Contractors who empty crude and fuel oil storage tanks still send people in with shovels, into vapour that can poison or explode. They need a tracked tank cleaning robot, driven by an operator outside who sees the floor and the tool on a screen. It enters by the manway, loosens settled sludge and brings it to the truck's vacuum hose. The floor is steel plate with lap joints, dark and covered in oil, water and sand.

The crews look after the robot themselves, on site and with hand tools, so wearing parts must be quick to change. It is a premium product: a tank out of use costs more than the machine.

The crew's truck supplies:
- oil, 30 L/min at 100 bar, relief at 140 bar
- water, 70 L/min at 25 bar
- suction at 0.8 bar below atmosphere, through a 3 inch cam coupling
- 12 V for cameras and lights

The maker is a general stainless equipment builder. It cuts, forms, machines, welds and finishes, and has regular suppliers of castings, forgings, mouldings, gears, heat treatment, hydraulics and electronics.

| Need | Target or limit |
|---|---|
| Volume | 12 a year |
| Manway | round, 610 mm clear; robot passes whole |
| Length, for the launching cradle | 1,500 mm at most |
| Mass, for the davit | 250 kg at most |
| Driving speed | 12 m/min at least |
| Hose drag | 1 kN |
| Retrieval by rope, robot dead | 2 kN |
| Tool | rises 130 mm at least, with 20 kg of sludge |
| Cleaned width per pass | 380 mm at least |
| Sludge left after a pass | 10 mm at most |
| Lumps taken up | to 20 mm |
| Lap joints crossed | 6 mm |
| Electrical parts | IP68, and certified for explosive vapour (IEC 60079) |

# The design

## What the manway and the truck fix

The 610 mm circle sets the cross-section. Two tracks 135 wide, centred 190 from the middle, give 515 over the pads. The highest camera ends 411 above the floor. With the circle's centre 123 above the floor, the pads' lower corners lie at √(257.5² + 123²) = 285 and the camera at 288, inside a radius of 305.

I plan for 200 kg, or 1.96 kN of weight. With a grip of 0.75 at best, the robot can pull 1.47 kN, and a turn can put all of that on one track. Hoses may take 1 kN of it, so the tool must not need to be pushed hard.

## Main choices

| Choice | Taken | Set aside |
|---|---|---|
| Power | oil motors | electric motors: about 3 kW in flameproof cases inside the vapour |
| Tool | driven auger | plough: needs thrust that the hoses already use |
| Track | bought chain with screwed pads | one-piece rubber band: 24 a year don't pay for its mould, and one tear scraps it |
| Track motors | set through the inner side plates | wholly in the body: 2 x 136 = 272 long, with 246 between the plates |
| Auger motor | inside the auger's core | on its end: a 146 case outside the disc makes the head about 628 wide |
| Suction joint at the lift | ball swivel | hose: 38 degrees at a 250 radius takes 166 of the 200 between body and head, and leaves only 17 at each end for a clamp |

## Tracks that pull, give way and come off whole

An 11-tooth sprocket on a 40 mm chain has a pitch radius of 71 mm. A 160 cm³ motor on 6 L/min turns it at about 34 rpm after leakage: 34 x 11 x 0.04 = 15 m/min, with no gearbox. All the grip on one track needs 1,470 x 0.071 = 104 Nm, and the motor gives 215 Nm at 100 bar. The backs of the two motors stand 86 apart, so the 80 mm suction pipe runs between them with 3 mm each side.

Grit must not break the chain. The idler is held by an M12 screw through twelve disc springs. They give way at an estimated 3.2 kN, above the 2 x 1.47 = 2.9 kN of full grip in reverse. Disc springs vary by more than that margin, so each stack must be set to a measured load. After 4 mm a hard sleeve stops them.

Bronze rollers, polyethylene guides and a bronze shoe carry the chain between the wheels. Each track is a complete unit on two dowels.

## From the floor to the hose

The auger has a 108 mm core and 176 mm flights of opposite hand, which feed the middle. A rolled hood clears them by 5 mm. Behind it a slot 25 high and 181 wide has the area of the 76 mm pipe bore: 4,525 against 4,536 mm². Two bars part it into openings about 58 wide, so no stiff piece wider than the pipe gets in. Rubber lips close the duct at the floor and scrape to each side. A cover with four nuts opens the box for clearing.

The auger's motor is 88 across, in a 98 bore. It takes 12 L/min for 120 rpm, less leakage, and gives 135 Nm, or 190 Nm at relief. A pin coupling with rubber bushes leaves its shaft torque only. The flights are 9.5 mm brass, to avoid steel striking steel. At relief I estimate 86 MPa at their roots against 105 MPa of annealed yield, but only for a spread load. A lump jammed at the rim puts 190 / (0.088 x 0.31) = 7 kN on one spot: about 6 x 0.5 x 7,000 / 9.5² = 233 MPa. The auger's relief must be lowered or its flights strengthened, still to be tested.

One spray bar ahead thins the sludge. A second, behind the head, rinses the scraped floor.

## Lifting and floating

Two cylinders, bore 32 and rod 20, pull the head up. Together they give 2 x 490 mm² x 10 MPa = 9.8 kN. The shortest lever is 47 mm, at the lowest position: about 460 Nm, rated 440. Head, auger and sludge are about 71 kg, 263 mm ahead of the pivot: 183 Nm. The range is 10 degrees down to 38 up, set by the 66 mm stroke. A stroke of 60 would stop at 35, with the lip behind the auger only 124 up. At 38 the swivel's O-ring still lies over 3 mm inside the ball's rear edge, the neck clears the socket by over 2, and the hoses past the pivot need at most 1 mm more than at 35.

At work the head floats on bronze skids under its end discs, and the outside valve holds up half its weight. It keeps 11 bar on the cylinders' rod side: 2 x 490 mm² x 1.1 MPa x 61 mm = 66 Nm, against the empty head's 51 x 9.81 x 0.263 = 132 Nm. The swivel's ball is centred on the pivot axis, so the pipe needs no slack.

## Cameras, lines and rope

One camera pod looks ahead from a mast and one looks down over the tool. Both tilt by hand. Each is a turned case with a 10 mm glass, a long spigot joint and a ring of lamps.

Oil and water lines end at the tail plate. Steel tubes serve the track motors. Hoses run under the deck, through windows in the bulkheads, and cross the lift near its axis. Water has its own coupling, which no oil line fits.

The rope pulls on an eye on a 20 mm bar between two arms 80 apart: 2,000 x 80 / 4 / 785 mm³ = 51 MPa.

## What the main pieces are made of, at twelve a year

| Pieces | Material | Process, and what it asks |
|---|---|---|
| Deck, bulkheads, side plates, arms, eyes, hood, box, discs | stainless 316 | laser-cut, some bent or rolled; critical holes finished after welding |
| Spacers, pins, hubs, swivel ball and socket | stainless 316 | turned from bar or tube |
| Stub shaft, motor mount, seal sleeves, roller axles | stainless 420 | turned, hardened, ground where seals run |
| Recoil sleeves and seats | stainless 420 | turned, hardened |
| Sprockets, idlers, rollers, sliders, shoes, skids | phosphor bronze | turned or milled |
| Chain guides, swivel seat | HDPE | milled; turned |
| Pads, 1,008 a year | nitrile rubber on a 316 core | moulded; the one piece whose number pays for a mould |
| Flights | brass C260 | laser-cut, pressed to pitch, brazed |
| Lips | nitrile rubber | cut from sheet, slotted to be set down |
| Pod cases | stainless 316 | turned, lugs milled |
| Lamp boards | FR4 | etched and populated |

Motors, cylinders, chain, bearings, seals, springs, hoses, fittings, nozzles, cameras and glass are bought.

## Building it, and mending it on site

The body is welded first, then its track and pivot holes are finished. Tracks are built on the bench, set on their dowels and bolted from outside before the outer plates go on; one rear screw for each is set from inside the body. The head is welded and its end rings are machined in line. The auger is laid in through the hood's open front, and the two discs follow with bearing and motor, then their skids. Head, spray bars, pods and hoses come next, and the belly plate closes the body.

A pad or a skid comes off with two screws. A pad is due when its grooves have worn away, 1.5 mm above its core. A track comes off once its outer plates, oil tubes and bolts are away. Worn flights are brazed on and mean a new auger, with both end discs off. That isn't shown to be quick: it needs a timed trial with a spare auger, or bolted flights.

## Check against the brief

| Target | Verdict |
|---|---|
| 610 manway | met, 17 mm clear at the tightest place, head and cameras level |
| Length 1,500 | met, about 1,330 |
| Mass 250 kg | met on the 200 kg estimate; to be weighed. Lifted on its cradle alone it could slide off, so the body has four eyes for a sling, welded over two bulkheads, 280 and 650 ahead of the rear axle. I estimate the centre of mass at about 485, between them; the sling's legs, 1 m long at least, are set to the weighed one. The shackles must come off before the robot works, as the cylinders strike the front ones when the head rises. Each robot's eyes are proof-loaded with 400 kg |
| 12 m/min | met, 15 |
| Truck's supply | oil met, 2 x 6 + 12 + 1 = 25 of 30 L/min; water met, 8 x 7 = 56 of 70 L/min; whether 0.8 bar draws the thinned sludge is to be tested |
| Hose drag 1 kN | to be tested: needs a grip of 1.0 / 1.96 = 0.51 on an oily floor with the head held up. Wholly afloat, its skids would carry its 51 kg, and the tracks would need 1.0 / 1.46 = 0.68 and more, too near the 0.75 at best. So the outside valve holds up half the head's weight at work, which leaves 1.0 / (1.96 - 0.25) = 0.58 and more. Smooth pads would ride on the oil, so each has three grooves across its tread, 3 wide and 2.5 deep; a pull test on oiled plate, with the head down, has to prove both. Rubber on oily steel usually grips below 0.5, so I expect a miss: magnets towards the floor, or a driven hose feed at the manway, must be worked out |
| Retrieval 2 kN | met for strength, 51 MPa in the bar against about 200 of yield; it slides the robot with locked tracks up to a friction of 1.0, hoses not counted. With their 1 kN on the rope that falls to 0.51, so a bypass outside must let the tracks roll |
| Rise 130 with 20 kg | met, 168 for the auger and its discs, and about 135 for the lip behind them |
| Width 380 | met, 436 over the scrapers; the flights sweep about 390 of it |
| Residue 10 mm | to be tested, with half the head's weight held up; between the lips, two strips 12.5 wide are closed only by the arms, about 8 above the floor |
| Lumps 20 mm | met, slot 25 |
| 6 mm laps | met; stepping down leaves about 2.5 mm under the arms |
| IP68 | to be tested |
| Explosive vapour | missed so far: the pods are built as flameproof cases but not certified, and must not enter vapour until they are |
| Cost | not costed |

Trade-offs I accept, and points still open:
- The scraped width is less than the 515 over the tracks, so passes must overlap.
- The rear bar's water waits for the next pass.
- The head skids on the steel floor at 0.25 m/s, which the ignition assessment must cover. To keep steel from rubbing on steel, the end discs and end rings are cut back underneath for screwed bronze skids, 10 thick: a lap and their wear take 6 + 2 = 8. A skid has to be changed before it has worn 2 mm, as a lap leaves only 2.5 under the arms.
- The wheel motors' own bearings carry the chain: 300 / 0.071 = 4.2 kN at relief, and up to 6.1 kN more from the chain's tension when grit presses the springs to their stop. Their supplier has to confirm it, or the shafts need an outer bearing.
- A track that has been taken up must be slackened to reach the lift's pivot pin.
- There are no position sensors, so the operator judges by camera.

I won't release the robot before the tread and the lift valve have passed the pull test, and the eyes their proof load, nor before the ignition assessment and the motor supplier's answer are in.

design.py (build123d, millimetres) builds the pieces and their assembly, and ends with product, the parts list, where each made piece names the folder of its shop programs. Its other words: bodies: what moves as one, the first standing still; joins: how the copies of a body hold; joints: a tree, each at 0 in the pose drawn; loops: pins that close a linkage; couples: gears, screws, belts and cables; rolls: how it runs on the floor; cables: drawn only; order: each copy with the way it comes from, and how far; show: about six seconds of the product at work; along: threaded on before the wire is fixed; yearly: how many are made in a year; spec: the ratings, loads, sizes and flows of such a product; drives: what moves each axis; tools: tool points with their payload. Part 1 of 4:

FILE: design.py
"""Tracked tank cleaning robot: two hydraulic chain tracks, a lifting auger head with two spray bars, and two camera pods.

x points forward, y to the left, z up. The origin lies on the floor under the rear axle.
"""
import math

from build123d import *


# ---------------------------------------------------------------- chain and pads
PITCH = 40
TEETH = 11
LINKS = 42
TOOTH_ANGLE = 360 / TEETH
PITCH_R = PITCH / 2 / math.sin(math.pi / TEETH)
WHEELBASE = (LINKS - TEETH) / 2 * PITCH
CHAIN_PHASE = 0.3  # pitches from the top of the sprocket to the first pin
CHAIN_ROLLER_D, CHAIN_PIN_D, CHAIN_INSIDE = 12.5, 6, 16  # ISO 1977 M20
CHAIN_PLATE_H, CHAIN_PLATE_T = 18, 2.5  # ISO 1977 M20
CHAIN_TAB_H, CHAIN_TAB_W, CHAIN_TAB_REACH, CHAIN_NUT_H = 16, 16, 42, 5  # ISO 1977 M20 K attachments, which carry the pads
PAD_L, PAD_W, PAD_T, PAD_EDGE_R = 38.5, 135, 16, 3
PAD_RISE, PAD_RECESS = 8, 86  # tread above the chain's tabs, and the room for them
PAD_SCREW_Y, PAD_SCREW_HOLE = 27, 15  # ISO 1977 M20 K: 54 between the holes
TREAD_W, TREAD_DEPTH, TREAD_STEP = 3, 2.5, 9.5  # three grooves across a pad, which let the oil out
CORE_L, CORE_W, CORE_T = 30, 120, 4  # core and screws lie 4 under the tread
AXLE_Z = round(PITCH_R) + CHAIN_TAB_H + PAD_RISE
TRACK_Y = 190

# ---------------------------------------------------------------- track frame, from the rear axle and the chain's middle
GAP = 57  # from the chain's middle to each plate
PLATE_H, OUTER_T, INNER_T, OUTER_FROM = 136, 8, 10, 6
SPACER_X, GUIDE_SPACER_X, SPACER_Z = (143, 186, 321, 364), 522, 31
SPACER_D, SPACER_THIN_D, GUIDE_SPACER_D, GUIDE_WAIST_D = 24, 18, 28, 21.4
SPACER_TAP = 20
WINDOW_X, WINDOW_L, WINDOW_H = 428, 78, 48
WINDOW_HOLES = [(WINDOW_X + a * 44, b * 28) for a in (-1, 1) for b in (-1, 1)]
ROLLER_X, ROLLER_Z = (223, 419), 45
ROLLER_D, ROLLER_FLANGE_D, ROLLER_TREAD, ROLLER_FLANGE_T, ROLLER_L = 34, 44, 33, 4, 113
ROLLER_AXLE_D, ROLLER_SPIGOT_D, ROLLER_SPIGOT_L, ROLLER_SHANK_D, ROLLER_SHANK_L = 16, 10, 5, 12, 9.5
ROLLER_JOURNAL_D, ROLLER_SEAL_AT = ROLLER_AXLE_D - 0.08, 47.5
ROLLER_SEAL = (16, 28, 7)  # DIN 3760
GREASE_WAY_D, GREASE_WAY_L, GREASE_HOLE_D, GREASE_HOLE_AT, NIPPLE_TAP = 5, 56, 3, 10, 7.5
GUIDE_L, GUIDE_H, GUIDE_T = 72, 129.5, 15
SHOE_X, SHOE_TOP, SHOE_STUD_X, SHOE_STUD_Z = (-80, 31), 25, (-62, -30), 42  # from the guide spacers; the robot's centre of mass lies over the shoe
SHOE_TAP, SHOE_WASHER = 17, (8.4, 24, 2)  # ISO 7093 M8
TOOTH_W, TIP_D, SEAT_R, FLANK_ANGLE = 14, 152, 6.3, 30
SEAT_PLAY = 0.04 * PITCH  # ISO 1977 pitch-line clearance, which lets the grit out
SPROCKET_HUB_D, SPROCKET_HUB_END = 60, 45
SHAFT_D, KEY_W, KEY_H, KEY_L, KEYWAY_TO = 32, 10, 8, 45, 19.3  # DIN 6885 A 10 x 8 x 45
END_WASHER_D, END_WASHER_T = 40, 5
IDLER_HUB_D, IDLER_HALF, IDLER_SHOULDER_D, IDLER_COLLAR_D, IDLER_COLLAR = 68, 30, 46, 31, 4
IDLER_BEARING = (25, 52, 15)  # 6205
IDLER_SEAL = (35, 55, 8)  # DIN 3760
FLINGER_D, FLINGER_T, IDLER_HOLES, IDLER_HOLE_D = 64, 2.5, 7, 20
FORK_GAP, FORK_T, FORK_H, FORK_SCREW_Z = 33, 8, 40, 9.5
SLIDER_W, SLIDER_L, SLIDER_BORE, SLIDER_DEPTH = 34, 15.5, 20, 9.5
SLIDE_X, SLIDE_H, SLIDE_T, SLIDE_SLOT_FROM = (506, 662), 100, 6, 588
YOKE_X, YOKE_T = 508, 20
THRUST_X, THRUST_T, THRUST_H, THRUST_FOOT_L, THRUST_FOOT_T, THRUST_SCREW_X = 424, 20, 36, 58, 22, (386, 424)
TENSION_D, TENSION_L, TENSION_NUT_H = 12, 120, 6
RECOIL_DISC, RECOIL_CONE, RECOIL_DISCS = (20.4, 40, 2.25), 0.9, 12  # DIN 2093 A 40, stacked alternately
RECOIL_SET, RECOIL_TRAVEL = 4, 4  # the idler gives way at 3.2 kN and stops at 6.1 kN, with the pads 4 clear of the plates' noses
RECOIL_SEAT_D, RECOIL_SEAT_T, RECOIL_FLANGE_T, RECOIL_BORE = 42, 5, 6, 12.5
MOTOR_SPIGOT_D, MOTOR_PCD, MOTOR_FLANGE, MOTOR_FLANGE_T, MOTOR_D, MOTOR_L = 80, 103, 94, 18, 90, 80  # wheel motor
MOTOR_NOSE, MOTOR_SHAFT_END, MOTOR_PORT_R, MOTOR_PORT_ANGLE, MOTOR_PORT_Y = 56, 111, 50, 135, (66, 92)
MOTOR_JOURNAL_D = 35

# ---------------------------------------------------------------- body
BODY_Y = TRACK_Y - GAP - INNER_T
DECK_Z, DECK_T, DECK_FROM, DECK_TO = 151, 4, -20, 640
DECK_HOLE, DECK_HOLE_D = (256, 80), 22
GROMMET_AT, GROMMET_HOLE, HOSE_SLOT_AT, HOSE_SLOT = (150, -64), 12, (615, 51), (36, 14)
BELLY_Z, BELLY_T, BELLY_FROM, BELLY_Y, BELLY_SCREW_Y, PAD_RELIEF_Z = 29, 3, -50, 117, 25, 42  # 4.5 clear of the pads at their worst
BULKHEAD_X, BULKHEAD_T, BODY_BOLT_Z = (115, 280, 544), 20, 38
DOWEL_X, DOWEL_D, DOWEL_L, DOWEL_IN = BULKHEAD_X[::2], 8, 20, 12
FRONT_X = DECK_TO + BULKHEAD_T / 2
REAR_X, REAR_SCREW_Z, REAR_EAR_T = -59, 100, 10  # the rear bulkhead holds the inner plates behind the motors
REAR_BEAM_Z, REAR_KEEL = (70, 86), (26, 48)  # the hoses pass under its beam
HOSE_WINDOW_AT, HOSE_WINDOW, FRONT_SLOT_AT, FRONT_SLOT = (75, 88), (40, 88), (81, 112), (48, 16)
GUARD_T = 1.5  # rubber between a hose and the edge of its slot
UNDER_MOTOR_Z = 39  # the hoses pass between the track motors and the belly
NUT_PLATE = (70, 30)
PIPE_D, PIPE_WALL, PIPE_Z, PIPE_FROM = 80, 2, 106, -170
PIPE_HOLE = PIPE_D + 0.4
RISER_ANGLE, RISER_NOTCH = 17, ((550, 12, 10), (590, 29, 100), (DECK_TO, 38.5))  # the pipe rises through the deck to the swivel's axis
TAIL_X, TAIL_T, TAIL_Y, TAIL_TOP, TAIL_WING_Z, TAIL_NOTCH = -150, 8, 112, 205, 108, 46
TAIL_FOOT_Y, TAIL_FOOT_Z = 88, 55  # clears a ramp of 21 degrees
MOTOR_UNIONS = [(MOTOR_PORT_Y[0], 167), (MOTOR_PORT_Y[1], 187), (92, 150)]  # two for a track, each in the plane of its motor's port, and one for the auger
LIFT_UNION_AT, WATER_COUPLER_AT, EARTH_AT = (66, 135), (70, 77), (98, 125)  # the cam coupling's levers swing between heights of 96 and 116
MOTOR_LINE, LIFT_LINE = (8, 14, 19, 17), (6, 12, 17, 14)  # ISO 8434-1 8L and 6L: tube, thread, flats of body and lock nut, flats of the tube's nut
UNION_OUT, UNION_IN, UNION_HEX, UNION_SEAT, UNION_NUT_H, TUBE_NUT_H = 17, 34, 7, 7, 6, 15  # ISO 8434-1
OIL_TUBE_WALL, OIL_TUBE_R = 1, 20
PORT_UNION_L = (UNION_OUT, UNION_OUT + TUBE_NUT_H + 1)  # a motor's two tube nuts are staggered for the spanner, and each has twice its height of straight tube
SOCKET_THREAD, WATER_THREAD = 16, 20  # these and the unions have a pitch of 1.5
SOCKET_X, SOCKET_AT, SOCKET_PLATE = 40, (21, 177), (80, 44)  # the cameras plug in between the mast's posts
TAIL_ARM_Y, TAIL_ARM_T = 40, 6
TOW_BAR_AT, TOW_BAR_D, TOW_EYE_R, TOW_EYE_T, SHACKLE_AT, SHACKLE_D = (-132, 177), 20, 16, 10, (-182, 184), 14  # for a 12 mm shackle
BOND_AT, BOND_ARM_AT = (88, 60), (757, 120)
SLING_EYE_X, SLING_EYE_Y, SLING_EYE_Z, SLING_EYE_R, SLING_EYE_T = (BULKHEAD_X[1], FRONT_X), 105, 228, 18, 10  # the centre of mass lies between them; their shackles clear the pads, and the cylinders while the head is level

# ---------------------------------------------------------------- head lift
PIVOT, PIVOT_D, PIVOT_BUSH_D, LUG_Y, LUG_T, LUG_R = (722, 130), 20, 26, 104.5, 10, 24
BUSH_L, BUSH_FLANGE_D, BUSH_FLANGE_T, PIVOT_SHIM = 15, 32, 3, (20.1, 28, 0.9)  # ISO 4379; the shims are chosen to centre the swivel's ball
PIVOT_RINGS, RING_SET = ((PIVOT_BUSH_D, 4), (BUSH_FLANGE_D, 5)), 0.8  # seals on each side of an arm, squeezed by a fifth; old grease lifts them
INNER_LUG_T, INNER_LUG_R = 5, 20
KEEPER_REACH, KEEPER_ANGLE, KEEPER_R, KEEPER_TIP_R, KEEPER_T, KEEPER_BORE = 25, 50, 13, 9, 4, 16  # its screw stands beyond the pads at the idler's full take-up
NIPPLE_WELL_D, NIPPLE_WELL = 11.5, 3  # a pivot's nipple lies flush with the keeper, as the pads pass over it
PIN_HEAD_FLATS, PIN_HEAD_T = 22, 8
PIN_THREAD, PIN_THREAD_L, PIN_RELIEF, PIN_WASHER = 10, 16, 2.5, (10.5, 20, 2)
LIFT_RANGE = (-10, 38)
BALL_R, BALL_BACK, BALL_FRONT, BALL_SOCKET, SOCKET_D, SOCKET_LIP = 60, 40, 42, 12, 137, 10
BALL_RING, BALL_GAP, BALL_FLARE = (119, 7), 1.5, (4, 20)
BALL_SEAT_L, BALL_SEAT_MOUTH, BALL_SEAT_GAP = 48, 98, 0.4  # its mouth leaves the ball's bore open for 10 degrees each way
CYLINDER_Y, CYLINDER_PIN, ROD_PIN, PIN_D, EYE_W = 80, (535, 184), (845, 195), 16, 20
CYLINDER_BORE, CYLINDER_ROD, CYLINDER_TUBE, CYLINDER_BARREL, CYLINDER_PORTS, CYLINDER_PORT_H = 32, 20, 42, 213, (38, 160), 31
CYLINDER_SEAMS = (30, CYLINDER_BARREL - 10)  # of the rear cap and the gland
CYLINDER_CLOSED, CYLINDER_STROKE = 254, 66  # the ends of the stroke are the lift's stops
CYLINDER_L = math.dist(CYLINDER_PIN, ROD_PIN)
CYLINDER_ANGLE = math.degrees(math.atan2(ROD_PIN[1] - CYLINDER_PIN[1], ROD_PIN[0] - CYLINDER_PIN[0]))
ARM_T = 10
ARM_Y = CYLINDER_Y + EYE_W / 2 + 0.5
EAR_Y = CYLINDER_Y - EYE_W / 2 - 0.5 - ARM_T
INNER_LUG_Y = ARM_Y - RING_SET * PIVOT_RINGS[0][1] - INNER_LUG_T
ARM_BOSS_R, EAR_R, ARM_UNDERSIDE, RIB_H = 22, 17, 104, 10
ARM_WINDOW_AT, ARM_WINDOW = (797, 132), (54, 30)  # for the hoses

# ---------------------------------------------------------------- head
AUGER = (985, 99)
DISC_D, DISC_T, DISC_Y, DISC_BORE = 196, 8, 237, 62.5
DISC_PCD, DISC_SCREW_ANGLE, HUB_PCD, HUB_SCREW_ANGLE = 168, 5, 94, 35
HUB_FLANGE_D, HUB_FLANGE_T, HUB_RECESS, HUB_BOSS_D = 112, 14, 2, 80
HUB_Y = DISC_Y - DISC_T + HUB_RECESS
RING_T, RING_BORE, PILOT_BORE, PILOT_H = 10, 140, 132, 2  # a rib on each disc centres it in its ring
SKID_FLAT, SKID_L, SKID_T, SKID_TAB, SKID_SCREW = 88, 80, 9, (26, 67), (16, 76)  # 10 of bronze under the flats: a lap and 2 of wear take 8
HOOD_Y = DISC_Y - DISC_T - RING_T
HOOD_R, HOOD_T, HOOD_FROM, HOOD_TO, HOOD_SKIRT = 93, 3, 30, 220, 28
DUCT, MOUTH_NOTCH, MOUTH_LEG, CHEEK_Z = 25, 12, 49, 8  # slot and duct are 25 x 181, the area of the pipe
LIP_T, LIP_SPAN, STRIP_T, STRIP_W, LIP_STUD_AT = 5, (-2, 43), 3, 20, 14
SCRAPER_Y, SCRAPER_W, SCRAPER_STUDS, MOUTH_LIP_W, MOUTH_STUDS = 160, 116, (-38, 38), 179, (-60, 0, 60)
LIP_SPACER, LIP_WEAR, STRIP_HOLE = (7, 10, 4), 6, 6
BOX_TOP, BOX_T = 189, 4
MOUTH_BAR_Y = 31  # they part the slot into three openings of 25 x 58, which the pipe swallows
HATCH_X, HATCH, COVER_X, COVER_Y, COVER_T, COVER_STUDS = 905, (96, 50), (865, 948), (56, 67), 5, ((874, 48), (934, 58))  # clean-out over the neck's mouth
BOX_X = AUGER[0] - HOOD_R - HOOD_T - DUCT - BOX_T
TUBE_D, TUBE_WALL, TUBE_SEAT_D, TUBE_END, DRIVE_Y, DRIVE_BAND, DRIVE_SPIGOT = 108, 5, 100, 208, -28, 8, 12
COUPLING_D, COUPLING_T, COUPLING_BOSS_D, COUPLING_L, COUPLING_PCD, COUPLING_SCREW_AT = 87, 20, 52, 52, 66, 36
COUPLING_PIN, COUPLING_BUSH = (12, 45), (12, 22, 25)
CORE_END_Y, CORE_END_D, CORE_END_L, CORE_END_BORE, CORE_BEARING_AT = 196, 130, 31, 92, 4
CORE_BEARING, CORE_SEAL = (90, 115, 13), (90, 120, 12)  # 6818 and DIN 3760; the motor passes through both
FLIGHT_D, FLIGHT_PITCH, FLIGHT_FROM, FLIGHT_TEETH, FLIGHT_TOOTH_H, FLIGHT_PHASES = 176, 180, 10, 6, 12, (225, 45)
FLIGHT_T = 9.5  # 3/8 inch plate: annealed by the brazing, it still stalls the motor at its relief pressure
AUGER_BEARING = (35, 62, 14)  # 6007
SEAL_W, OUTER_SEAL_D, BEARING_AT, HOUSING_L, HOUSING_SHOULDER_D = 7, 72, 14, 38, 55
STUB_Y, STUB_LAND_D, STUB_FLANGE_AT, STUB_FLANGE_T, STUB_SPIGOT, STUB_PCD, END_HUB_T, END_HUB_STEP = 232, 40, 41, 16, 8, 60, 20, 2
MOUNT_L, MOUNT_BORE, MOUNT_PCD = 36, 50, 66
AUGER_MOTOR_D, AUGER_MOTOR_L, AUGER_SHAFT_END, AUGER_PORT_Z, EXTENSION_L = 88, 146, 200, 13.5, 37
HOSE_ANGLE = DISC_SCREW_ANGLE + 150  # the auger's hoses leave to the rear, between two of the disc's screws
HOSE_GUARD_D, HOSE_GUARD_BORE, HOSE_GUARD_T, HOSE_GUARD_REACH, HOSE_GUARD_LEGS = 124, 86, 20, 88, (44, 68)
HOSE_GUARD_SCREWS, HOSE_GUARD_SINK = (-75, 75, 180), (11, 6.5)

# ---------------------------------------------------------------- spray bars
FRONT_BAR, FRONT_BAR_HALF, FRONT_NOZZLES = (1084, 213), 228, (-198, -66, 66, 198)
LOW_BAR, LOW_BAR_HALF, LOW_NOZZLES = (795, 74), 243, (-216, -72, 72, 216)
BAR_D, BAR_WALL, PLUG_T, SPRAY_ANGLES = 28, 3, 4, (-35, -40)  # the front bar thins the sludge, the low one rinses the scraped floor
BOSS_D, BOSS_TOP, BOSS_HOLE = 20, 28, 16
G_QUARTER, G_QUARTER_PITCH, G_QUARTER_CORE = 13.2, 1.337, 11.8  # ISO 228 G1/4
ROD_Y, ROD_D, ROD_TILT, ROD_REACH, ROD_THREAD, ROD_THREAD_L = 158, 16, 8, 335, 12, 15.5
ROD_HOLE = ROD_D + 0.5
HOLDER_D, SLEEVE_AT, SLEEVE_L, POST_AT, POST_H, BRACKET_T = 26, 100, 30, 195, 22, 8
CLAMP_L, CLAMP_W, SADDLE_H, CAP_H, CLAMP_SLIT, CLAMP_SCREW_X = 56, 30, 30, 19, 1, 21

# ---------------------------------------------------------------- mast and pods
POST_Y, POST_T, POST_MIDDLE, POST_FRONT, POST_SLANT = 76, 4, 63, 95, ((24, 159), (65, 317))
POST_HOLES = [(68, 201, 32), (72, 257, 24), (78, 297, 18)]
POST_FLANGE, POST_FOOT, POST_SCREW_OUT, POST_SCREW_PITCH = 18, 37, 27, 21
MAST_POD, MAST_PIVOT, MAST_CLAMP_R, MAST_CLAMP_ANGLE, WING_T, WEB_T = (90, 372), (106, 344), 32, 205, 6, 4
HEAD_POD, HEAD_POD_TILT = (897, 306), 10
CRADLE_Y, CRADLE_T, CRADLE_PIVOT, CRADLE_CLAMP_R, CRADLE_TAB, STAND_FROM, STAND_TO, STAND_TOP = 40, 5, (17, -68), 26, 26, 884, 944, 254
AIM = 30  # each way
POD_D, POD_LUG_R, POD_PCD, POD_CAP_T, POD_FLANGE_T, POD_L, BEZEL_D, BEZEL_L, APERTURE = 76, 6, 88, 6, 8, 94, 78, 19, 56
POD_FLANGE_D, POD_OVER_LUGS = POD_D + 2, POD_PCD + 2 * POD_LUG_R
POD_BORE, POD_SPIGOT, POD_THREAD, POD_RING, BEZEL_LIP = 62, 20, 72, (57, 3), 3.5  # IEC 60079-1 flame path: 13 long beyond the O-ring, 0.1 of play
POD_RING_AT, POD_WELL_D, POD_WELL = POD_CAP_T + 4, 36, 10
GLASS_D, GLASS_T, CEMENT, GASKET_T, GASKET_SET = 63, 10, 0.5, 2, 1.6  # sight glass DIN 7080, bedded in silicone cement
SHADE, SHADE_AT = (14.5, 18, 11.5), 22  # keeps the lamps' glare in the window from the lens
COVER_Z = BOX_TOP + GASKET_SET
STAND_Z = COVER_Z + COVER_T
POD_END = POD_L - BEZEL_LIP
GLASS_SEAT = POD_END - GLASS_T - 2 * GASKET_SET
BOARD_D, BOARD_HOLE, BOARD_T, BOARD_SCREWS, STANDOFFS = 58, 18, 1.6, 34, (20, 15)
PLUG_AT = 23  # the lamp board's two sockets
CAMERA_Z = POD_CAP_T + POD_SPIGOT + STANDOFFS[0]
LAMP_Z = CAMERA_Z + BOARD_T + STANDOFFS[1]

FITTING_L, BANJO_AT, COUPLER_IN, SOCKET_IN, GLAND_H, GLAND_IN = 23, (30, 9), 30, 19, 21, 15  # bought fittings
BANJO_EYE, BANJO_SPREAD = 16, 55  # height of an eye, and the angle between two on one bolt
ELBOW_AT, ELBOW_R, ELBOW_L, FERRULE_L = 24, 12, 52, 26  # hose ends of 90 degrees
PRESS, BUSH_PRESS, SHANK_PRESS = 0.02, 0.05, 0.04  # interference of bearing rings and dowels, of bushes, and of the rollers' axles
PLAY = 0.4  # of a turned spigot in a laser-cut hole
WASHER_T = 1.6  # ISO 7089 M8
COARSE = {3: 0.5, 4: 0.7, 5: 0.8, 6: 1, 8: 1.25, 10: 1.5, 12: 1.75}
CLEAR = {3: 3.2, 5: 5.5, 6: 6.6, 8: 9, 10: 11, 12: 13.5}
ACROSS_FLATS = {3: 5.5, 5: 8, 6: 10, 8: 13, 10: 16, 12: 18, 16: 24, 20: 30}
CIRCLIP = {35: (33, 1.5, 3.9, 5.6, 2.5, 5)}  # DIN 471: groove, thickness, width, lug, plier hole, gap
BORE_CIRCLIP = (65, 2, 5.5, 7.3, 2.5, 8.1)  # DIN 472 62 x 2, likewise
UP, DOWN = (Align.CENTER, Align.CENTER, Align.MIN), (Align.CENTER, Align.CENTER, Align.MAX)
SIDES = (-1, 1)  # right, left


# ================================================================ sketching helpers
def polar(r, angle, centre=(0, 0)):
    return centre[0] + r * math.cos(math.radians(angle)), centre[1] + r * math.sin(math.radians(angle))


def bolt_circle(pcd, count, start):
    return [polar(pcd / 2, start + 360 * k / count) for k in range(count)]


def outline(*corners):
    """A flat face through (x, y) or (x, y, corner radius)."""
    with BuildSketch() as face:
        points = [c[:2] for c in corners]
        area = sum(a[0] * b[1] - b[0] * a[1] for a, b in zip(points, points[1:] + points[:1]))
        Polygon(*(points if area > 0 else points[::-1]), align=None)
        for x, y, r in (c for c in corners if len(c) > 2):
            fillet(face.vertices().sort_by_distance((x, y, 0))[0], r)
    return face.sketch


def half_section(*corners):
    """Half the section of a turned piece about z, through (r, z) or (r, z, chamfer)."""
    points = []
    for before, corner, after in zip(corners[-1:] + corners[:-1], corners, corners[1:] + corners[:1]):
        here = Vector(*corner[:2])
        points += [tuple(here + (Vector(*n[:2]) - here).normalized() * corner[2])[:2] for n in (before, after)] if len(corner) > 2 else [corner]
    return Plane.XZ * outline(*points)


def bent_section(a, b, t, leg, angle=90):
    """The section at b of a flange that is bent up from the edge a to b, with an inside radius of one thickness; leg is measured from the sharp outer corner."""
    way, centre = (Vector(*b) - Vector(*a)).normalized(), (0, 2 * t)
    with BuildSketch(Plane(b, x_dir=(way.Y, -way.X, 0), z_dir=-way)) as face:
        with Locations(centre):
            Circle(2 * t)
            Circle(t, mode=Mode.SUBTRACT)
        add(outline(centre, polar(4 * t, -90, centre), polar(4 * t, angle - 90, centre)), mode=Mode.INTERSECT)
        with Locations(Pos(polar(2 * t, angle - 90, centre)) * Rot(0, 0, angle)):
            Rectangle(leg - 2 * t * math.tan(math.radians(angle / 2)), t, align=Align.MIN)
    return face.sketch


def arc_slot(centre, radius, middle):
    """The slot in which a pod's clamp bolt swings."""
    with BuildSketch() as face:
        with BuildLine(mode=Mode.PRIVATE) as path:
            CenterArc(centre, radius, middle - AIM, 2 * AIM)
        SlotArc(path.wire(), CLEAR[8])
    return face.sketch


def guarded(slot, rim=GUARD_T):
    """Length and width of a hose's slot, with its edge guard round it."""
    return [size + 2 * rim for size in slot]


def tapped(d, depth):
    """A blind thread down from each current place, drilled three pitches deeper."""
    Cylinder(d / 2, depth, align=DOWN, mode=Mode.SUBTRACT)
    Cylinder((d - COARSE[d]) / 2, depth + 3 * COARSE[d], align=DOWN, mode=Mode.SUBTRACT)


def paired(*spots):
    """Places across the robot, first on the right and then on the left."""
    return [(side * y, z) for side in SIDES for y, z in spots]


def facing(at, way, x_way=None):
    return Location(Plane(at, x_dir=x_way, z_dir=way))


def rod_point(back, up=0):
    """A place measured from the front spray bar, back along its rods and square to them."""
    return polar(up, 90 - ROD_TILT, polar(back, 180 - ROD_TILT, FRONT_BAR))


# ================================================================ track
PAD_SCREWS = [(0, side * PAD_SCREW_Y) for side in SIDES]
SPACER_SPOTS = [(x, side * SPACER_Z) for x in SPACER_X for side in SIDES]
GUIDE_SPACER_SPOTS = [(GUIDE_SPACER_X, side * SPACER_Z) for side in SIDES]
ROLLER_SPOTS = [(x, side * ROLLER_Z) for x in ROLLER_X for side in SIDES]
BODY_BOLT_SPOTS = [(x, side * BODY_BOLT_Z) for x in BULKHEAD_X[:2] for side in SIDES]
SLIDE_BOLT_SPOTS = [(x, side * BODY_BOLT_Z) for x in (BULKHEAD_X[2], FRONT_X) for side in SIDES]
DOWEL_SPOTS = [(x, 0) for x in DOWEL_X]
REAR_SPOT = (REAR_X, REAR_SCREW_Z - AXLE_Z)
IDLER_SPOTS = bolt_circle(2 * math.hypot(FRONT_X - WHEELBASE, BODY_BOLT_Z), IDLER_HOLES, 0)
THRUST_SPOTS = [(x, 0) for x in THRUST_SCREW_X]
SHOE_HOLES = [(x, -SHOE_STUD_Z) for x in SHOE_STUD_X]
SHOE_SPOTS = [(GUIDE_SPACER_X + x, z) for x, z in SHOE_HOLES]
MOTOR_SPOTS = bolt_circle(MOTOR_PCD, 4, 45)
FORK_SPOTS = [(YOKE_X - WHEELBASE, side * FORK_SCREW_Z) for side in SIDES]
GUIDE_SPOTS = [(a * (SPACER_X[1] - SPACER_X[0]) / 2, b * SPACER_Z) for a in SIDES for b in SIDES]
THRUST_L = GAP + THRUST_H / 2
STACK_X = THRUST_X + THRUST_T / 2 + RECOIL_SEAT_T
DISC_FITTED = RECOIL_DISC[2] + RECOIL_CONE - RECOIL_SET / RECOIL_DISCS
COLLAR_X = STACK_X + RECOIL_DISCS * DISC_FITTED
RECOIL_SLEEVE_L = COLLAR_X - THRUST_X - THRUST_T / 2 - RECOIL_TRAVEL
AXLE_END = FORK_GAP + FORK_T + SLIDER_DEPTH - 0.5


def make_pad():
    """Antistatic nitrile, moulded on to its core."""
    with BuildPart() as pad:
        with Locations((0, 0, PAD_RISE)):
            Box(PAD_L, PAD_W, PAD_T, align=DOWN)
        fillet(pad.edges().group_by(Axis.Z)[-1].filter_by(Axis.X), PAD_EDGE_R)
        chamfer(pad.edges().group_by(Axis.Z)[-1].filter_by(Axis.Y), 1)
        Box(PAD_L, PAD_RECESS, PAD_T, align=DOWN, mode=Mode.SUBTRACT)
        add(make_pad_core(drilled=False), mode=Mode.SUBTRACT)
        with Locations(*PAD_SCREWS):
            Cylinder(PAD_SCREW_HOLE / 2, PAD_RISE, align=UP, mode=Mode.SUBTRACT)
        with Locations(*[(k * TREAD_STEP, 0, PAD_RISE) for k in (-1, 0, 1)]):
            Box(TREAD_W, PAD_W, TREAD_DEPTH, align=DOWN, mode=Mode.SUBTRACT)
    return pad.part


def make_pad_core(drilled=True):
    with BuildPart() as core:
        with BuildSketch():
            RectangleRounded(CORE_L, CORE_W, 4)
        extrude(amount=CORE_T)
        if drilled:
            with Locations(*[(x, y, CORE_T) for x, y in PAD_SCREWS]):
                CounterSinkHole(CLEAR[6] / 2, 2.24 * 6 / 2, counter_sink_angle=90)  # ISO 10642 M6
    return core.part


def make_outer_plate():
    with BuildPart() as plate:
        with BuildSketch():
            with Locations(((OUTER_FROM + WHEELBASE) / 2, 0)):
                SlotCenterToCenter(WHEELBASE - OUTER_FROM, PLATE_H)
            with Locations((WINDOW_X, 0)):
                RectangleRounded(WINDOW_L, WINDOW_H, 1, mode=Mode.SUBTRACT)  # a ratchet ring spanner reaches the head of the tension screw through it
            with Locations(*SPACER_SPOTS, *GUIDE_SPACER_SPOTS):
                Circle(CLEAR[10] / 2, mode=Mode.SUBTRACT)
            with Locations(*ROLLER_SPOTS):
                Circle(ROLLER_SPIGOT_D / 2, mode=Mode.SUBTRACT)
            with Locations(*WINDOW_HOLES):
                Circle(2, mode=Mode.SUBTRACT)
        extrude(amount=OUTER_T)
    return plate.part


def make_inner_plate():
    with BuildPart() as plate:
        with BuildSketch():
            with Locations((WHEELBASE / 2, 0)):
                SlotCenterToCenter(WHEELBASE, PLATE_H)
            Circle((MOTOR_SPIGOT_D + PLAY) / 2, mode=Mode.SUBTRACT)
            with Locations(*SPACER_SPOTS, *GUIDE_SPACER_SPOTS, *BODY_BOLT_SPOTS, *SLIDE_BOLT_SPOTS, *THRUST_SPOTS, *SHOE_SPOTS, *MOTOR_SPOTS):
                Circle(CLEAR[10] / 2, mode=Mode.SUBTRACT)
            with Locations(*ROLLER_SPOTS):
                Circle(ROLLER_SHANK_D / 2, mode=Mode.SUBTRACT)
            with Locations(*DOWEL_SPOTS):
                Circle(DOWEL_D / 2 + 0.05, mode=Mode.SUBTRACT)
            with Locations(REAR_SPOT):
                Circle(4, mode=Mode.SUBTRACT)  # tapped for the rear bulkhead's screw
        extrude(amount=INNER_T)
    return plate.part


def make_slide_plate():
    """One lies on each side plate; the idler's load goes into its slot."""
    back, front = SLIDE_X
    with BuildPart() as plate:
        with BuildSketch():
            with Locations(((back + front) / 2, 0)):
                RectangleRounded(front - back, SLIDE_H, 6)
            with Locations((front, 0)):
                RectangleRounded(2 * (front - SLIDE_SLOT_FROM), SLIDER_W + PLAY, 3, mode=Mode.SUBTRACT)
            with Locations(*GUIDE_SPACER_SPOTS, *SLIDE_BOLT_SPOTS):
                Circle(CLEAR[10] / 2, mode=Mode.SUBTRACT)
        extrude(amount=SLIDE_T)
    return plate.part


def make_frame_spacer():
    """Two face one way and two the other, so that their shoulders hold a chain guide between them."""
    thick, thin, shoulder = SPACER_D / 2, SPACER_THIN_D / 2, -GUIDE_T / 2
    with BuildPart() as spacer:
        revolve(half_section((0, -GAP), (thick, -GAP, 0.5), (thick, shoulder, 0.5), (thin, shoulder), (thin, GAP, 0.5), (0, GAP)), Axis.Z)
        with Locations(*[facing((0, 0, side * GAP), (0, 0, side)) for side in SIDES]):
            tapped(10, SPACER_TAP)
    return spacer.part


def make_guide_spacer():
    """The tail of the idler's fork slides between the waists of two of them."""
    end, waist, half, face = GUIDE_SPACER_D / 2, GUIDE_WAIST_D / 2, FORK_GAP + FORK_T + PLAY, GAP - SLIDE_T
    with BuildPart() as spacer:
        revolve(half_section((0, -face), (end, -face, 0.5), (end, -half), (waist, -half), (waist, half), (end, half), (end, face, 0.5), (0, face)), Axis.Z)
        with Locations(*[facing((0, 0, side * face), (0, 0, side)) for side in SIDES]):
            tapped(10, SPACER_TAP)
    return spacer.part


def make_chain_guide():
    """The chain's rollers run on its upper and lower edge."""
    with BuildPart() as guide:
        with BuildSketch():
            RectangleRounded(GUIDE_L, GUIDE_H, 12)
            with Locations(*GUIDE_SPOTS):
                Circle(SPACER_THIN_D / 2 + 0.1, mode=Mode.SUBTRACT)
        extrude(amount=GUIDE_T)
    return guide.part


def make_chain_shoe():
    """Carries the robot on the chain's rollers between the last track roller and the idler. It hangs on two studs, and its saddle, at x = 0, bears on the lower guide spacer."""
    (back, front), sole, saddle = SHOE_X, -GUIDE_H / 2, GUIDE_WAIST_D / 2 + 0.1
    nose = -BODY_BOLT_Z - 10  # a slide bolt and its key pass over it
    with BuildPart() as shoe:
        with BuildSketch():
            add(outline((back, sole, 10), (front, sole, 10), (front, nose, 3), (15, nose, 9), (4, -SPACER_Z), (-saddle, -SPACER_Z), (-saddle, -SHOE_TOP, 2), (back, -SHOE_TOP, 6)))
            with Locations((0, -SPACER_Z)):
                Circle(saddle, mode=Mode.SUBTRACT)
            with Locations(*SHOE_HOLES):
                Circle(SPACER_THIN_D / 2, mode=Mode.SUBTRACT)
        extrude(amount=GUIDE_T)
    return shoe.part


def make_shoe_stud():
    """Stands on the inner plate; it ends inside the shoe, so that the washer clamps this on its shoulder."""
    thick, thin, shoulder, end = SPACER_D / 2, SPACER_THIN_D / 2 - 0.1, -GUIDE_T / 2, GUIDE_T / 2 - 0.5
    with BuildPart() as stud:
        revolve(half_section((0, -GAP), (thick, -GAP, 0.5), (thick, shoulder, 0.5), (thin, shoulder), (thin, end, 0.5), (0, end)), Axis.Z)
        with Locations(facing((0, 0, -GAP), (0, 0, -1))):
            tapped(10, SPACER_TAP)
        with Locations((0, 0, end)):
            tapped(8, SHOE_TAP)
    return stud.part


def make_track_roller():
    """Runs in grease between two seals, whose lips face outward and let the old grease out."""
    bore, seat, flange, tread, cheek = ROLLER_AXLE_D / 2, ROLLER_SEAL[1] / 2, ROLLER_FLANGE_D / 2, ROLLER_D / 2, ROLLER_TREAD / 2 + ROLLER_FLANGE_T
    half = [(tread, ROLLER_TREAD / 2), (flange, ROLLER_TREAD / 2), (flange, cheek, 0.5), (tread, cheek), (tread, ROLLER_L / 2, 0.5), (seat, ROLLER_L / 2, 0.5), (seat, ROLLER_SEAL_AT), (bore, ROLLER_SEAL_AT, 0.5)]
    with BuildPart() as roller:
        revolve(half_section(*half, *[(r, -z, *c) for r, z, *c in half[::-1]]), Axis.Z)
    return roller.part


def make_roller_axle(stock=0, drilled=True):
    """Its shank is pressed into the inner plate; the outer plate carries its spigot, which holds the grease nipple. stock is left for grinding."""
    journal, shank, spigot, end = ROLLER_JOURNAL_D / 2 + stock, (ROLLER_SHANK_D + SHANK_PRESS) / 2, ROLLER_SPIGOT_D / 2 - 0.05, GAP + ROLLER_SPIGOT_L
    with BuildPart() as axle:
        revolve(half_section((0, -GAP - ROLLER_SHANK_L), (shank, -GAP - ROLLER_SHANK_L, 0.5), (shank, -GAP), (journal, -GAP, 0.5 + stock), (journal, GAP, 1 + stock), (spigot, GAP), (spigot, end, 0.5), (0, end)), Axis.Z)
        if drilled:
            with Locations((0, 0, end)):
                Cylinder(3, NIPPLE_TAP, align=DOWN, mode=Mode.SUBTRACT)
                Cylinder(GREASE_WAY_D / 2, GREASE_WAY_L, align=DOWN, mode=Mode.SUBTRACT)
            with Locations(facing((0, 0, GREASE_HOLE_AT), (1, 0, 0))):
                Cylinder(GREASE_HOLE_D / 2, ROLLER_AXLE_D, align=UP, mode=Mode.SUBTRACT)
    return axle.part


def tooth_gaps():
    """Seats for the chain's rollers, with a flat root and straight flanks; one lies on +x."""
    centre = (PITCH_R, SEAT_PLAY / 2)
    root, bend, seat = [polar(SEAT_R, angle, centre) for angle in (180, 135 + FLANK_ANGLE / 2, 90 + FLANK_ANGLE)]
    tip = polar(14, FLANK_ANGLE, seat)
    with BuildSketch() as gap:
        with BuildLine():
            Line((root[0], 0), root)
            ThreePointArc(root, bend, seat)
            Polyline(seat, tip, (tip[0], 0))
            mirror(about=Plane.XZ)
        make_face()
    with BuildSketch() as gaps:
        with PolarLocations(0, TEETH):
            add(gap.sketch)
    return gaps.sketch


def make_sprocket(cut=True):
    bore, hub, tip, half = SHAFT_D / 2, SPROCKET_HUB_D / 2, TIP_D / 2, TOOTH_W / 2
    with BuildPart() as sprocket:
        revolve(half_section((bore, -half, 0.5), (tip, -half, 2), (tip, half, 2), (hub, half), (hub, SPROCKET_HUB_END, 1), (bore, SPROCKET_HUB_END, 0.5)), Axis.Z)
        if cut:
            extrude(tooth_gaps(), TOOTH_W, both=True, mode=Mode.SUBTRACT)
            Box(KEYWAY_TO, KEY_W, 3 * SPROCKET_HUB_END, align=(Align.MIN, Align.CENTER, Align.CENTER), mode=Mode.SUBTRACT)
    return sprocket.part


def make_end_washer():
    with BuildPart() as washer:
        revolve(half_section((CLEAR[8] / 2, 0), (END_WASHER_D / 2, 0), (END_WASHER_D / 2, END_WASHER_T, 1), (CLEAR[8] / 2, END_WASHER_T)), Axis.Z)
    return washer.part


def make_idler(cut=True):
    """The holes in its web pass the mud, and the key for the two bolts behind it."""
    seat, seal, hub, shoulder = (IDLER_BEARING[1] - PRESS) / 2, IDLER_SEAL[1] / 2, IDLER_HUB_D / 2, IDLER_HALF - IDLER_SEAL[2]
    half = [(TIP_D / 2, TOOTH_W / 2, 2), (hub, TOOTH_W / 2), (hub, IDLER_HALF, 1), (seal, IDLER_HALF, 1), (seal, shoulder), (seat, shoulder, 0.5), (seat, IDLER_COLLAR), (IDLER_SHOULDER_D / 2, IDLER_COLLAR)]
    with BuildPart() as idler:
        revolve(half_section(*half, *[(r, -z, *c) for r, z, *c in half[::-1]]), Axis.Z)
        if cut:
            extrude(tooth_gaps(), TOOTH_W, both=True, mode=Mode.SUBTRACT)
            with Locations(*IDLER_SPOTS):
                Hole(IDLER_HOLE_D / 2)
    return idler.part


def make_idler_axle():
    shoulder, journal, spigot = FORK_GAP + FORK_T - 0.5, IDLER_BEARING[0] / 2, SLIDER_BORE / 2 - 0.03
    half = [(IDLER_COLLAR_D / 2, IDLER_COLLAR), (journal, IDLER_COLLAR), (journal, shoulder, 1), (spigot, shoulder), (spigot, AXLE_END, 1), (0, AXLE_END)]
    with BuildPart() as axle:
        revolve(half_section(*half, *[(r, -z, *c) for r, z, *c in half[::-1]]), Axis.Z)
        with Locations(*[facing((0, 0, side * AXLE_END), (0, 0, side)) for side in SIDES]):
            tapped(8, 18)
    return axle.part


def make_seal_sleeve(stock=0):
    """The hard land of an idler's seal; its flange keeps jets and coarse grit from the lip. stock is left for grinding."""
    bore, land, length = IDLER_BEARING[0] / 2 + 0.025 - stock, IDLER_SEAL[0] / 2 + stock, FORK_GAP - IDLER_COLLAR - IDLER_BEARING[2]
    with BuildPart() as sleeve:
        revolve(half_section((bore, 0, 0.5 + stock), (land, 0, 2 + stock), (land, length - FLINGER_T), (FLINGER_D / 2, length - FLINGER_T), (FLINGER_D / 2, length, 0.5), (bore, length, 0.5 + stock)), Axis.Z)
    return sleeve.part


def make_slider():
    """Clamps fork arm, sleeve and bearing on the idler's axle, and runs in the slide plate."""
    with BuildPart() as slider:
        with BuildSketch():
            RectangleRounded(SLIDER_W, SLIDER_W, 2)
        extrude(amount=SLIDER_L)
        Cylinder(SLIDER_BORE / 2, SLIDER_DEPTH, align=UP, mode=Mode.SUBTRACT)
        with Locations((0, 0, SLIDER_L)):
            CounterSinkHole(CLEAR[8] / 2, 2.24 * 8 / 2, counter_sink_angle=90)  # ISO 10642 M8
    return slider.part


def make_fork_arm():
    back = YOKE_X - YOKE_T / 2 - WHEELBASE
    with BuildPart() as arm:
        with BuildSketch():
            Circle(FORK_H / 2)
            Rectangle(-back, FORK_H, align=(Align.MAX, Align.CENTER))
            Circle((IDLER_BEARING[0] + PLAY) / 2, mode=Mode.SUBTRACT)
            with Locations(*FORK_SPOTS):
                Circle(CLEAR[8] / 2, mode=Mode.SUBTRACT)
        extrude(amount=FORK_T)
    return arm.part


def make_yoke():
    with BuildPart() as yoke:
        Box(YOKE_T, FORK_H, 2 * FORK_GAP)
        with Locations(*[facing((0, b * FORK_SCREW_Z, a * FORK_GAP), (0, 0, a)) for a in SIDES for b in SIDES]):
            tapped(8, 15)
        Cylinder(TENSION_D / 2, YOKE_T, rotation=(0, 90, 0), mode=Mode.SUBTRACT)
    return yoke.part


def make_thrust_block():
    """Stands on the inner plate, at y = 0, between the tension screw's head and the recoil spring. Unscrewing the screw from the yoke pushes the idler out."""
    front, back = THRUST_T / 2, THRUST_T / 2 - THRUST_FOOT_L
    with BuildPart() as block:
        extrude(outline((back, 0), (front, 0), (front, THRUST_L, 3), (-front, THRUST_L, 3), (-front, THRUST_FOOT_T, 10), (back, THRUST_FOOT_T, 3)), THRUST_H)
        with Locations(*[facing((x - THRUST_X, 0, THRUST_H / 2), (0, -1, 0)) for x in THRUST_SCREW_X]):
            tapped(10, 17.5)
        with Locations(facing((0, GAP, THRUST_H / 2), (1, 0, 0))):
            Cylinder(CLEAR[TENSION_D] / 2, THRUST_T, mode=Mode.SUBTRACT)
        with Locations((THRUST_SCREW_X[0] - THRUST_X, THRUST_FOOT_T / 2, THRUST_H / 2)):
            Cylinder(5, THRUST_FOOT_T, rotation=(90, 0, 0), mode=Mode.SUBTRACT)  # this thread runs through the foot
    return block.part


def make_recoil_sleeve():
    """Guides the disc springs, whose last rim bears on its flange at z = 0. Its nose meets the thrust block as the idler's stop."""
    bore, guide, flange = RECOIL_BORE / 2, (RECOIL_DISC[0] - PLAY) / 2, RECOIL_SEAT_D / 2
    with BuildPart() as sleeve:
        revolve(half_section((bore, -RECOIL_SLEEVE_L), (guide, -RECOIL_SLEEVE_L, 0.3), (guide, 0, 0.5), (flange, 0), (flange, RECOIL_FLANGE_T, 0.5), (bore, RECOIL_FLANGE_T)), Axis.Z)
    return sleeve.part


def make_recoil_seat():
    """The hard seat of the first disc spring; the sleeve's nose runs in its bore."""
    bore, out = (RECOIL_DISC[0] + 0.1) / 2, RECOIL_SEAT_D / 2
    with BuildPart() as seat:
        revolve(half_section((bore, 0), (out, 0), (out, RECOIL_SEAT_T, 0.5), (bore, RECOIL_SEAT_T)), Axis.Z)
    return seat.part


# ================================================================ body
POST_SCREW_SPOTS = [(POST_MIDDLE + k * POST_SCREW_PITCH, side * (POST_Y + POST_SCREW_OUT)) for side in SIDES for k in (-1, 0, 1)]
BELLY_SPOTS = [(x, side * BELLY_SCREW_Y) for x in (*BULKHEAD_X, FRONT_X) for side in SIDES]
TAIL_PORTS = [(paired(*MOTOR_UNIONS), MOTOR_LINE[1]), (paired(LIFT_UNION_AT), LIFT_LINE[1]), (paired(WATER_COUPLER_AT), WATER_THREAD)]
BULKHEAD_TAPS = [((side * BODY_Y, AXLE_Z + k * BODY_BOLT_Z, BULKHEAD_T / 2), (side, 0, 0), 10, 18) for side in SIDES for k in SIDES] + [((side * BELLY_SCREW_Y, BELLY_Z, BULKHEAD_T / 2), (0, -1, 0), 6, 12) for side in SIDES]
REAR_HOLES = [((side * BODY_Y, REAR_SCREW_Z, BULKHEAD_T / 2), (side, 0, 0)) for side in SIDES]
RISER_L = (PIVOT[1] - PIPE_Z) / math.sin(math.radians(RISER_ANGLE))
RISER_X = DECK_TO - RISER_L * math.cos(math.radians(RISER_ANGLE))
PIPE_L = RISER_X - PIPE_FROM
KEEPER_SPOT = polar(KEEPER_REACH, KEEPER_ANGLE)
SOCKET_MIDDLE = PIVOT[0] - DECK_TO - BULKHEAD_T
NECK_FROM = PIVOT[0] + BALL_FRONT - BALL_SOCKET
NECK_L = BOX_X + BOX_T - NECK_FROM


def make_deck():
    with BuildPart() as deck:
        with BuildSketch():
            add(outline((DECK_FROM, -BODY_Y), (DECK_TO, -BODY_Y), *[(x, -y, *r) for x, y, *r in RISER_NOTCH[::-1]], *RISER_NOTCH, (DECK_TO, BODY_Y), (DECK_FROM, BODY_Y)))
            with Locations(DECK_HOLE):
                Circle(DECK_HOLE_D / 2, mode=Mode.SUBTRACT)  # to flush the body
            with Locations(GROMMET_AT):
                Circle(GROMMET_HOLE / 2, mode=Mode.SUBTRACT)
            with Locations(*[(HOSE_SLOT_AT[0], side * HOSE_SLOT_AT[1]) for side in SIDES]):
                SlotOverall(*guarded(HOSE_SLOT), mode=Mode.SUBTRACT)
            with Locations(*POST_SCREW_SPOTS):
                Circle(3, mode=Mode.SUBTRACT)
        extrude(amount=DECK_T)
    return deck.part


def make_nut_plate():
    """Doubles the deck under a mast post's foot, for its three threads."""
    with BuildPart() as plate:
        with BuildSketch():
            RectangleRounded(*NUT_PLATE, 4)
            with GridLocations(POST_SCREW_PITCH, 0, 3, 1):
                Circle(3, mode=Mode.SUBTRACT)
        extrude(amount=DECK_T)
    return plate.part

def make_bulkhead():
    top, saddle = DECK_Z - DECK_T, PIPE_HOLE / 2
    with BuildPart() as bulkhead:
        with BuildSketch():
            add(outline((-BODY_Y, BELLY_Z), (BODY_Y, BELLY_Z), (BODY_Y, top), (-BODY_Y, top)))
            with Locations((0, PIPE_Z)):
                Circle(saddle, mode=Mode.SUBTRACT)
                Rectangle(2 * saddle, 2 * saddle, align=(Align.CENTER, Align.MIN), mode=Mode.SUBTRACT)
            with Locations(*[(side * HOSE_WINDOW_AT[0], HOSE_WINDOW_AT[1]) for side in SIDES]):
                RectangleRounded(*HOSE_WINDOW, 8, mode=Mode.SUBTRACT)
        extrude(amount=BULKHEAD_T)
        for at, way, d, depth in BULKHEAD_TAPS:
            with Locations(facing(at, way)):
                tapped(d, depth)
        with Locations(*[facing((side * BODY_Y, AXLE_Z, BULKHEAD_T / 2), (side, 0, 0)) for side in SIDES]):
            Cylinder((DOWEL_D - PRESS) / 2, DOWEL_IN + 3, align=DOWN, mode=Mode.SUBTRACT)
    return bulkhead.part


def make_front_bulkhead():
    half = [(BELLY_Y, BELLY_Z), (BELLY_Y, PAD_RELIEF_Z), (BODY_Y, PAD_RELIEF_Z + BODY_Y - BELLY_Y), (BODY_Y, DECK_Z)]  # the lower corners are cut back for the pads
    with BuildPart() as bulkhead:
        with BuildSketch():
            add(outline(*half, *[(-y, z) for y, z in half[::-1]]))
            with Locations((0, PIVOT[1])):
                Circle(SOCKET_D / 2 + 1.5)
                SlotCenterToCenter(3, PIPE_D - 2 * PIPE_WALL, rotation=90, mode=Mode.SUBTRACT)  # oval
            with Locations(*[(side * FRONT_SLOT_AT[0], FRONT_SLOT_AT[1]) for side in SIDES]):
                SlotOverall(*guarded(FRONT_SLOT), rotation=90, mode=Mode.SUBTRACT)
        extrude(amount=BULKHEAD_T)
        for at, way, d, depth in BULKHEAD_TAPS + [((*BOND_AT, BULKHEAD_T), (0, 0, 1), 6, 11)]:
            with Locations(facing(at, way)):
                tapped(d, depth)
    return bulkhead.part


def make_rear_bulkhead():
    """Welded under the pipe and screwed to the inner plates, so that the chains' pull can't swing the motors against their oil tubes."""
    (under, top), (keel_y, keel_z), ear_y, ear_z = REAR_BEAM_Z, REAR_KEEL, BODY_Y - REAR_EAR_T, REAR_SCREW_Z + BULKHEAD_T / 2
    half = [(keel_y, keel_z, 20), (keel_y + under - keel_z, under, 20), (ear_y, under, 10), (BODY_Y, under + REAR_EAR_T), (BODY_Y, ear_z, 2), (ear_y, ear_z, 2), (ear_y, top, 5)]
    with BuildPart() as bulkhead:
        with BuildSketch():
            add(outline(*half, *[(-y, z, *r) for y, z, *r in half[::-1]]))
            with Locations((0, PIPE_Z)):
                Circle(PIPE_HOLE / 2, mode=Mode.SUBTRACT)
        extrude(amount=BULKHEAD_T)
        with Locations(*[facing(at, way) for at, way in REAR_HOLES]):
            Hole(CLEAR[8] / 2, REAR_EAR_T)
    return bulkhead.part


def make_belly_plate():
    side, front = BELLY_Y, DECK_TO + BULKHEAD_T
    with BuildPart() as belly:
        with BuildSketch():
            add(outline((BELLY_FROM, -side, 10), (front, -side, 10), (front, side, 10), (BELLY_FROM, side, 10)))
            with Locations(*BELLY_SPOTS):
                Circle(CLEAR[6] / 2, mode=Mode.SUBTRACT)
            with Locations(*[(x - 60, 0) for x in BULKHEAD_X]):
                SlotOverall(40, 12, rotation=90, mode=Mode.SUBTRACT)  # drains
        extrude(amount=BELLY_T)
    return belly.part


def pipe(length, start=0, end=0):
    """start and end: the degrees by which a cut leans along z on the side of +y."""
    with BuildPart() as tube:
        with BuildSketch(Plane.XY.offset(-PIPE_D)):
            Circle(PIPE_D / 2)
            Circle(PIPE_D / 2 - PIPE_WALL, mode=Mode.SUBTRACT)
        extrude(amount=length + 2 * PIPE_D)
        split(bisect_by=Plane(Rot(start, 0, 0)), keep=Keep.TOP)
        split(bisect_by=Plane(Pos(0, 0, length) * Rot(end, 0, 0)), keep=Keep.BOTTOM)
    return tube.part


def make_suction_pipe():
    return pipe(PIPE_L, end=-RISER_ANGLE / 2)


def make_suction_riser():
    """Mitred to the pipe; it meets the front bulkhead's bore on the swivel's axis."""
    return pipe(RISER_L, RISER_ANGLE / 2, RISER_ANGLE)


def make_suction_neck():
    return pipe(NECK_L)


def make_swivel_socket():
    bore, groove, half, end = BALL_R + BALL_GAP, BALL_R + 0.8 * BALL_RING[1], 0.64 * BALL_RING[1], SOCKET_MIDDLE + SOCKET_LIP
    with BuildPart() as socket:
        revolve(half_section((bore, 0), (SOCKET_D / 2, 0, 1), (SOCKET_D / 2, end, 1), (bore, end, 1), (bore, SOCKET_MIDDLE + half), (groove, SOCKET_MIDDLE + half), (groove, SOCKET_MIDDLE - half), (bore, SOCKET_MIDDLE - half)), Axis.Z)
    return socket.part


def make_swivel_seat():
    """Fills the socket behind the ball, leads the sludge into the pipe, and wipes the ball ahead of the O-ring."""
    bore, out, mouth, ball = PIPE_D / 2 - PIPE_WALL, BALL_R + BALL_GAP + 0.04, BALL_SEAT_MOUTH / 2, BALL_R + BALL_SEAT_GAP
    with BuildPart() as seat:
        revolve(half_section((bore, 0), (out, 0, 1), (out, BALL_SEAT_L), (mouth, BALL_SEAT_L), (mouth, SOCKET_MIDDLE - math.sqrt(ball ** 2 - mouth ** 2) - 1)), Axis.Z)
        with Locations((0, 0, SOCKET_MIDDLE)):
            Sphere(ball, mode=Mode.SUBTRACT)
    return seat.part


def make_swivel_ball():  # centred on the lift's axis
    bore = PIPE_D / 2 - PIPE_WALL
    with BuildPart() as ball:
        Sphere(BALL_R)
        with Locations((0, 0, -BALL_BACK)):
            Cylinder(2 * BALL_R, BALL_BACK + BALL_FRONT, align=UP, mode=Mode.INTERSECT)
        Cylinder(bore, 2 * BALL_R, mode=Mode.SUBTRACT)
        with Locations((0, 0, -BALL_BACK)):
            Cone(bore + BALL_FLARE[0], bore, BALL_FLARE[1], align=UP, mode=Mode.SUBTRACT)  # keeps the bore open as the head floats
        with Locations((0, 0, BALL_FRONT)):
            Cylinder(PIPE_HOLE / 2, BALL_SOCKET, align=DOWN, mode=Mode.SUBTRACT)
    return ball.part


def make_tail_plate():
    half = [(TAIL_FOOT_Y, TAIL_FOOT_Z, 10), (TAIL_FOOT_Y, TAIL_WING_Z, 6), (TAIL_Y, TAIL_WING_Z, 2), (TAIL_Y, TAIL_TOP, 2)]
    with BuildPart() as plate:
        with BuildSketch():
            add(outline(*half, *[(-y, z, r) for y, z, r in half[::-1]]))
            with Locations((0, TAIL_TOP)):
                Circle(TAIL_NOTCH, mode=Mode.SUBTRACT)  # the tow eye stands in it
            with Locations((0, PIPE_Z)):
                Circle(PIPE_HOLE / 2, mode=Mode.SUBTRACT)
            for spots, d in TAIL_PORTS:
                with Locations(*spots):
                    Circle(d / 2 + 0.25, mode=Mode.SUBTRACT)
            with Locations(EARTH_AT):
                Circle(4, mode=Mode.SUBTRACT)  # tapped for the earth stud
        extrude(amount=TAIL_T)
    return plate.part


def make_tail_arm():
    under = DECK_Z - DECK_T
    with BuildPart() as arm:
        with BuildSketch():
            add(outline((TAIL_X, 128), (-60, 136, 40), (DECK_FROM, under), (DECK_FROM, DECK_Z), (18, DECK_Z), (18, 186, 8), (-70, 178, 250), (TAIL_X, 200)))
            with Locations(TOW_BAR_AT):
                Circle((TOW_BAR_D + PLAY) / 2, mode=Mode.SUBTRACT)
        extrude(amount=TAIL_ARM_T)
    return arm.part


def make_tow_bar():
    with BuildPart() as bar:
        Cylinder(TOW_BAR_D / 2, 2 * (TAIL_ARM_Y + TAIL_ARM_T))
    return bar.part


def make_tow_eye():
    """Reaches aft from the tow bar through the tail plate's notch, in which its foot stands. The tether's steel rope is shackled to it, behind the plate."""
    foot, back = TAIL_TOP - math.sqrt(TAIL_NOTCH ** 2 - (TOW_EYE_T / 2) ** 2), TAIL_X - TAIL_T
    boss = TOW_BAR_AT[1] - foot
    with BuildPart() as eye:
        with BuildSketch():
            add(outline(polar(TOW_EYE_R, 270, SHACKLE_AT), (back, SHACKLE_AT[1] - TOW_EYE_R, 5), (back, foot), polar(boss, 270, TOW_BAR_AT), polar(boss, 84, TOW_BAR_AT), polar(TOW_EYE_R, 84, SHACKLE_AT)))
            for centre, r, d in ((SHACKLE_AT, TOW_EYE_R, SHACKLE_D), (TOW_BAR_AT, boss, TOW_BAR_D + PLAY)):
                with Locations(centre):
                    Circle(r)
                    Circle(d / 2, mode=Mode.SUBTRACT)
        extrude(amount=TOW_EYE_T)
    return eye.part


def make_socket_plate():
    half, top = SOCKET_PLATE[0] / 2, DECK_Z + SOCKET_PLATE[1]
    with BuildPart() as plate:
        with BuildSketch():
            add(outline((-half, DECK_Z), (half, DECK_Z), (half, top, 18), (-half, top, 18)))
            with Locations(*paired(SOCKET_AT)):
                Circle(SOCKET_THREAD / 2 + 0.25, mode=Mode.SUBTRACT)
        extrude(amount=DECK_T)
    return plate.part


OIL_TUBE_X, OIL_TUBE_BEND = TAIL_X - TAIL_T + UNION_IN - UNION_SEAT, 180 - MOTOR_PORT_ANGLE


def oil_tube_legs(k):
    """The two straights of the tube that runs from the tail to a track motor's inner or outer port."""
    bend = math.radians(OIL_TUBE_BEND)
    corner, tangent = (MOTOR_UNIONS[k][1] - AXLE_Z) / math.sin(bend), OIL_TUBE_R * math.tan(bend / 2)
    return -corner * math.cos(bend) - OIL_TUBE_X - tangent, corner - MOTOR_PORT_R - PORT_UNION_L[k] + UNION_SEAT - tangent


def oil_tube(k):
    """Seamless hydraulic tube 8 x 1, good for 300 bar. It starts in its union, along x, and bends down."""
    first, second = oil_tube_legs(k)
    with BuildPart() as tube:
        with BuildLine(Plane.XZ):
            Line((0, 0), (first, 0))
            CenterArc((first, -OIL_TUBE_R), OIL_TUBE_R, 90 - OIL_TUBE_BEND, OIL_TUBE_BEND)
            knee = polar(OIL_TUBE_R, 90 - OIL_TUBE_BEND, (first, -OIL_TUBE_R))
            Line(knee, polar(second, -OIL_TUBE_BEND, knee))
        with BuildSketch(Plane.YZ):
            Circle(MOTOR_LINE[0] / 2)
            Circle(MOTOR_LINE[0] / 2 - OIL_TUBE_WALL, mode=Mode.SUBTRACT)
        sweep()
    return tube.part


def make_short_oil_tube():
    return oil_tube(1)


def make_long_oil_tube():
    return oil_tube(0)
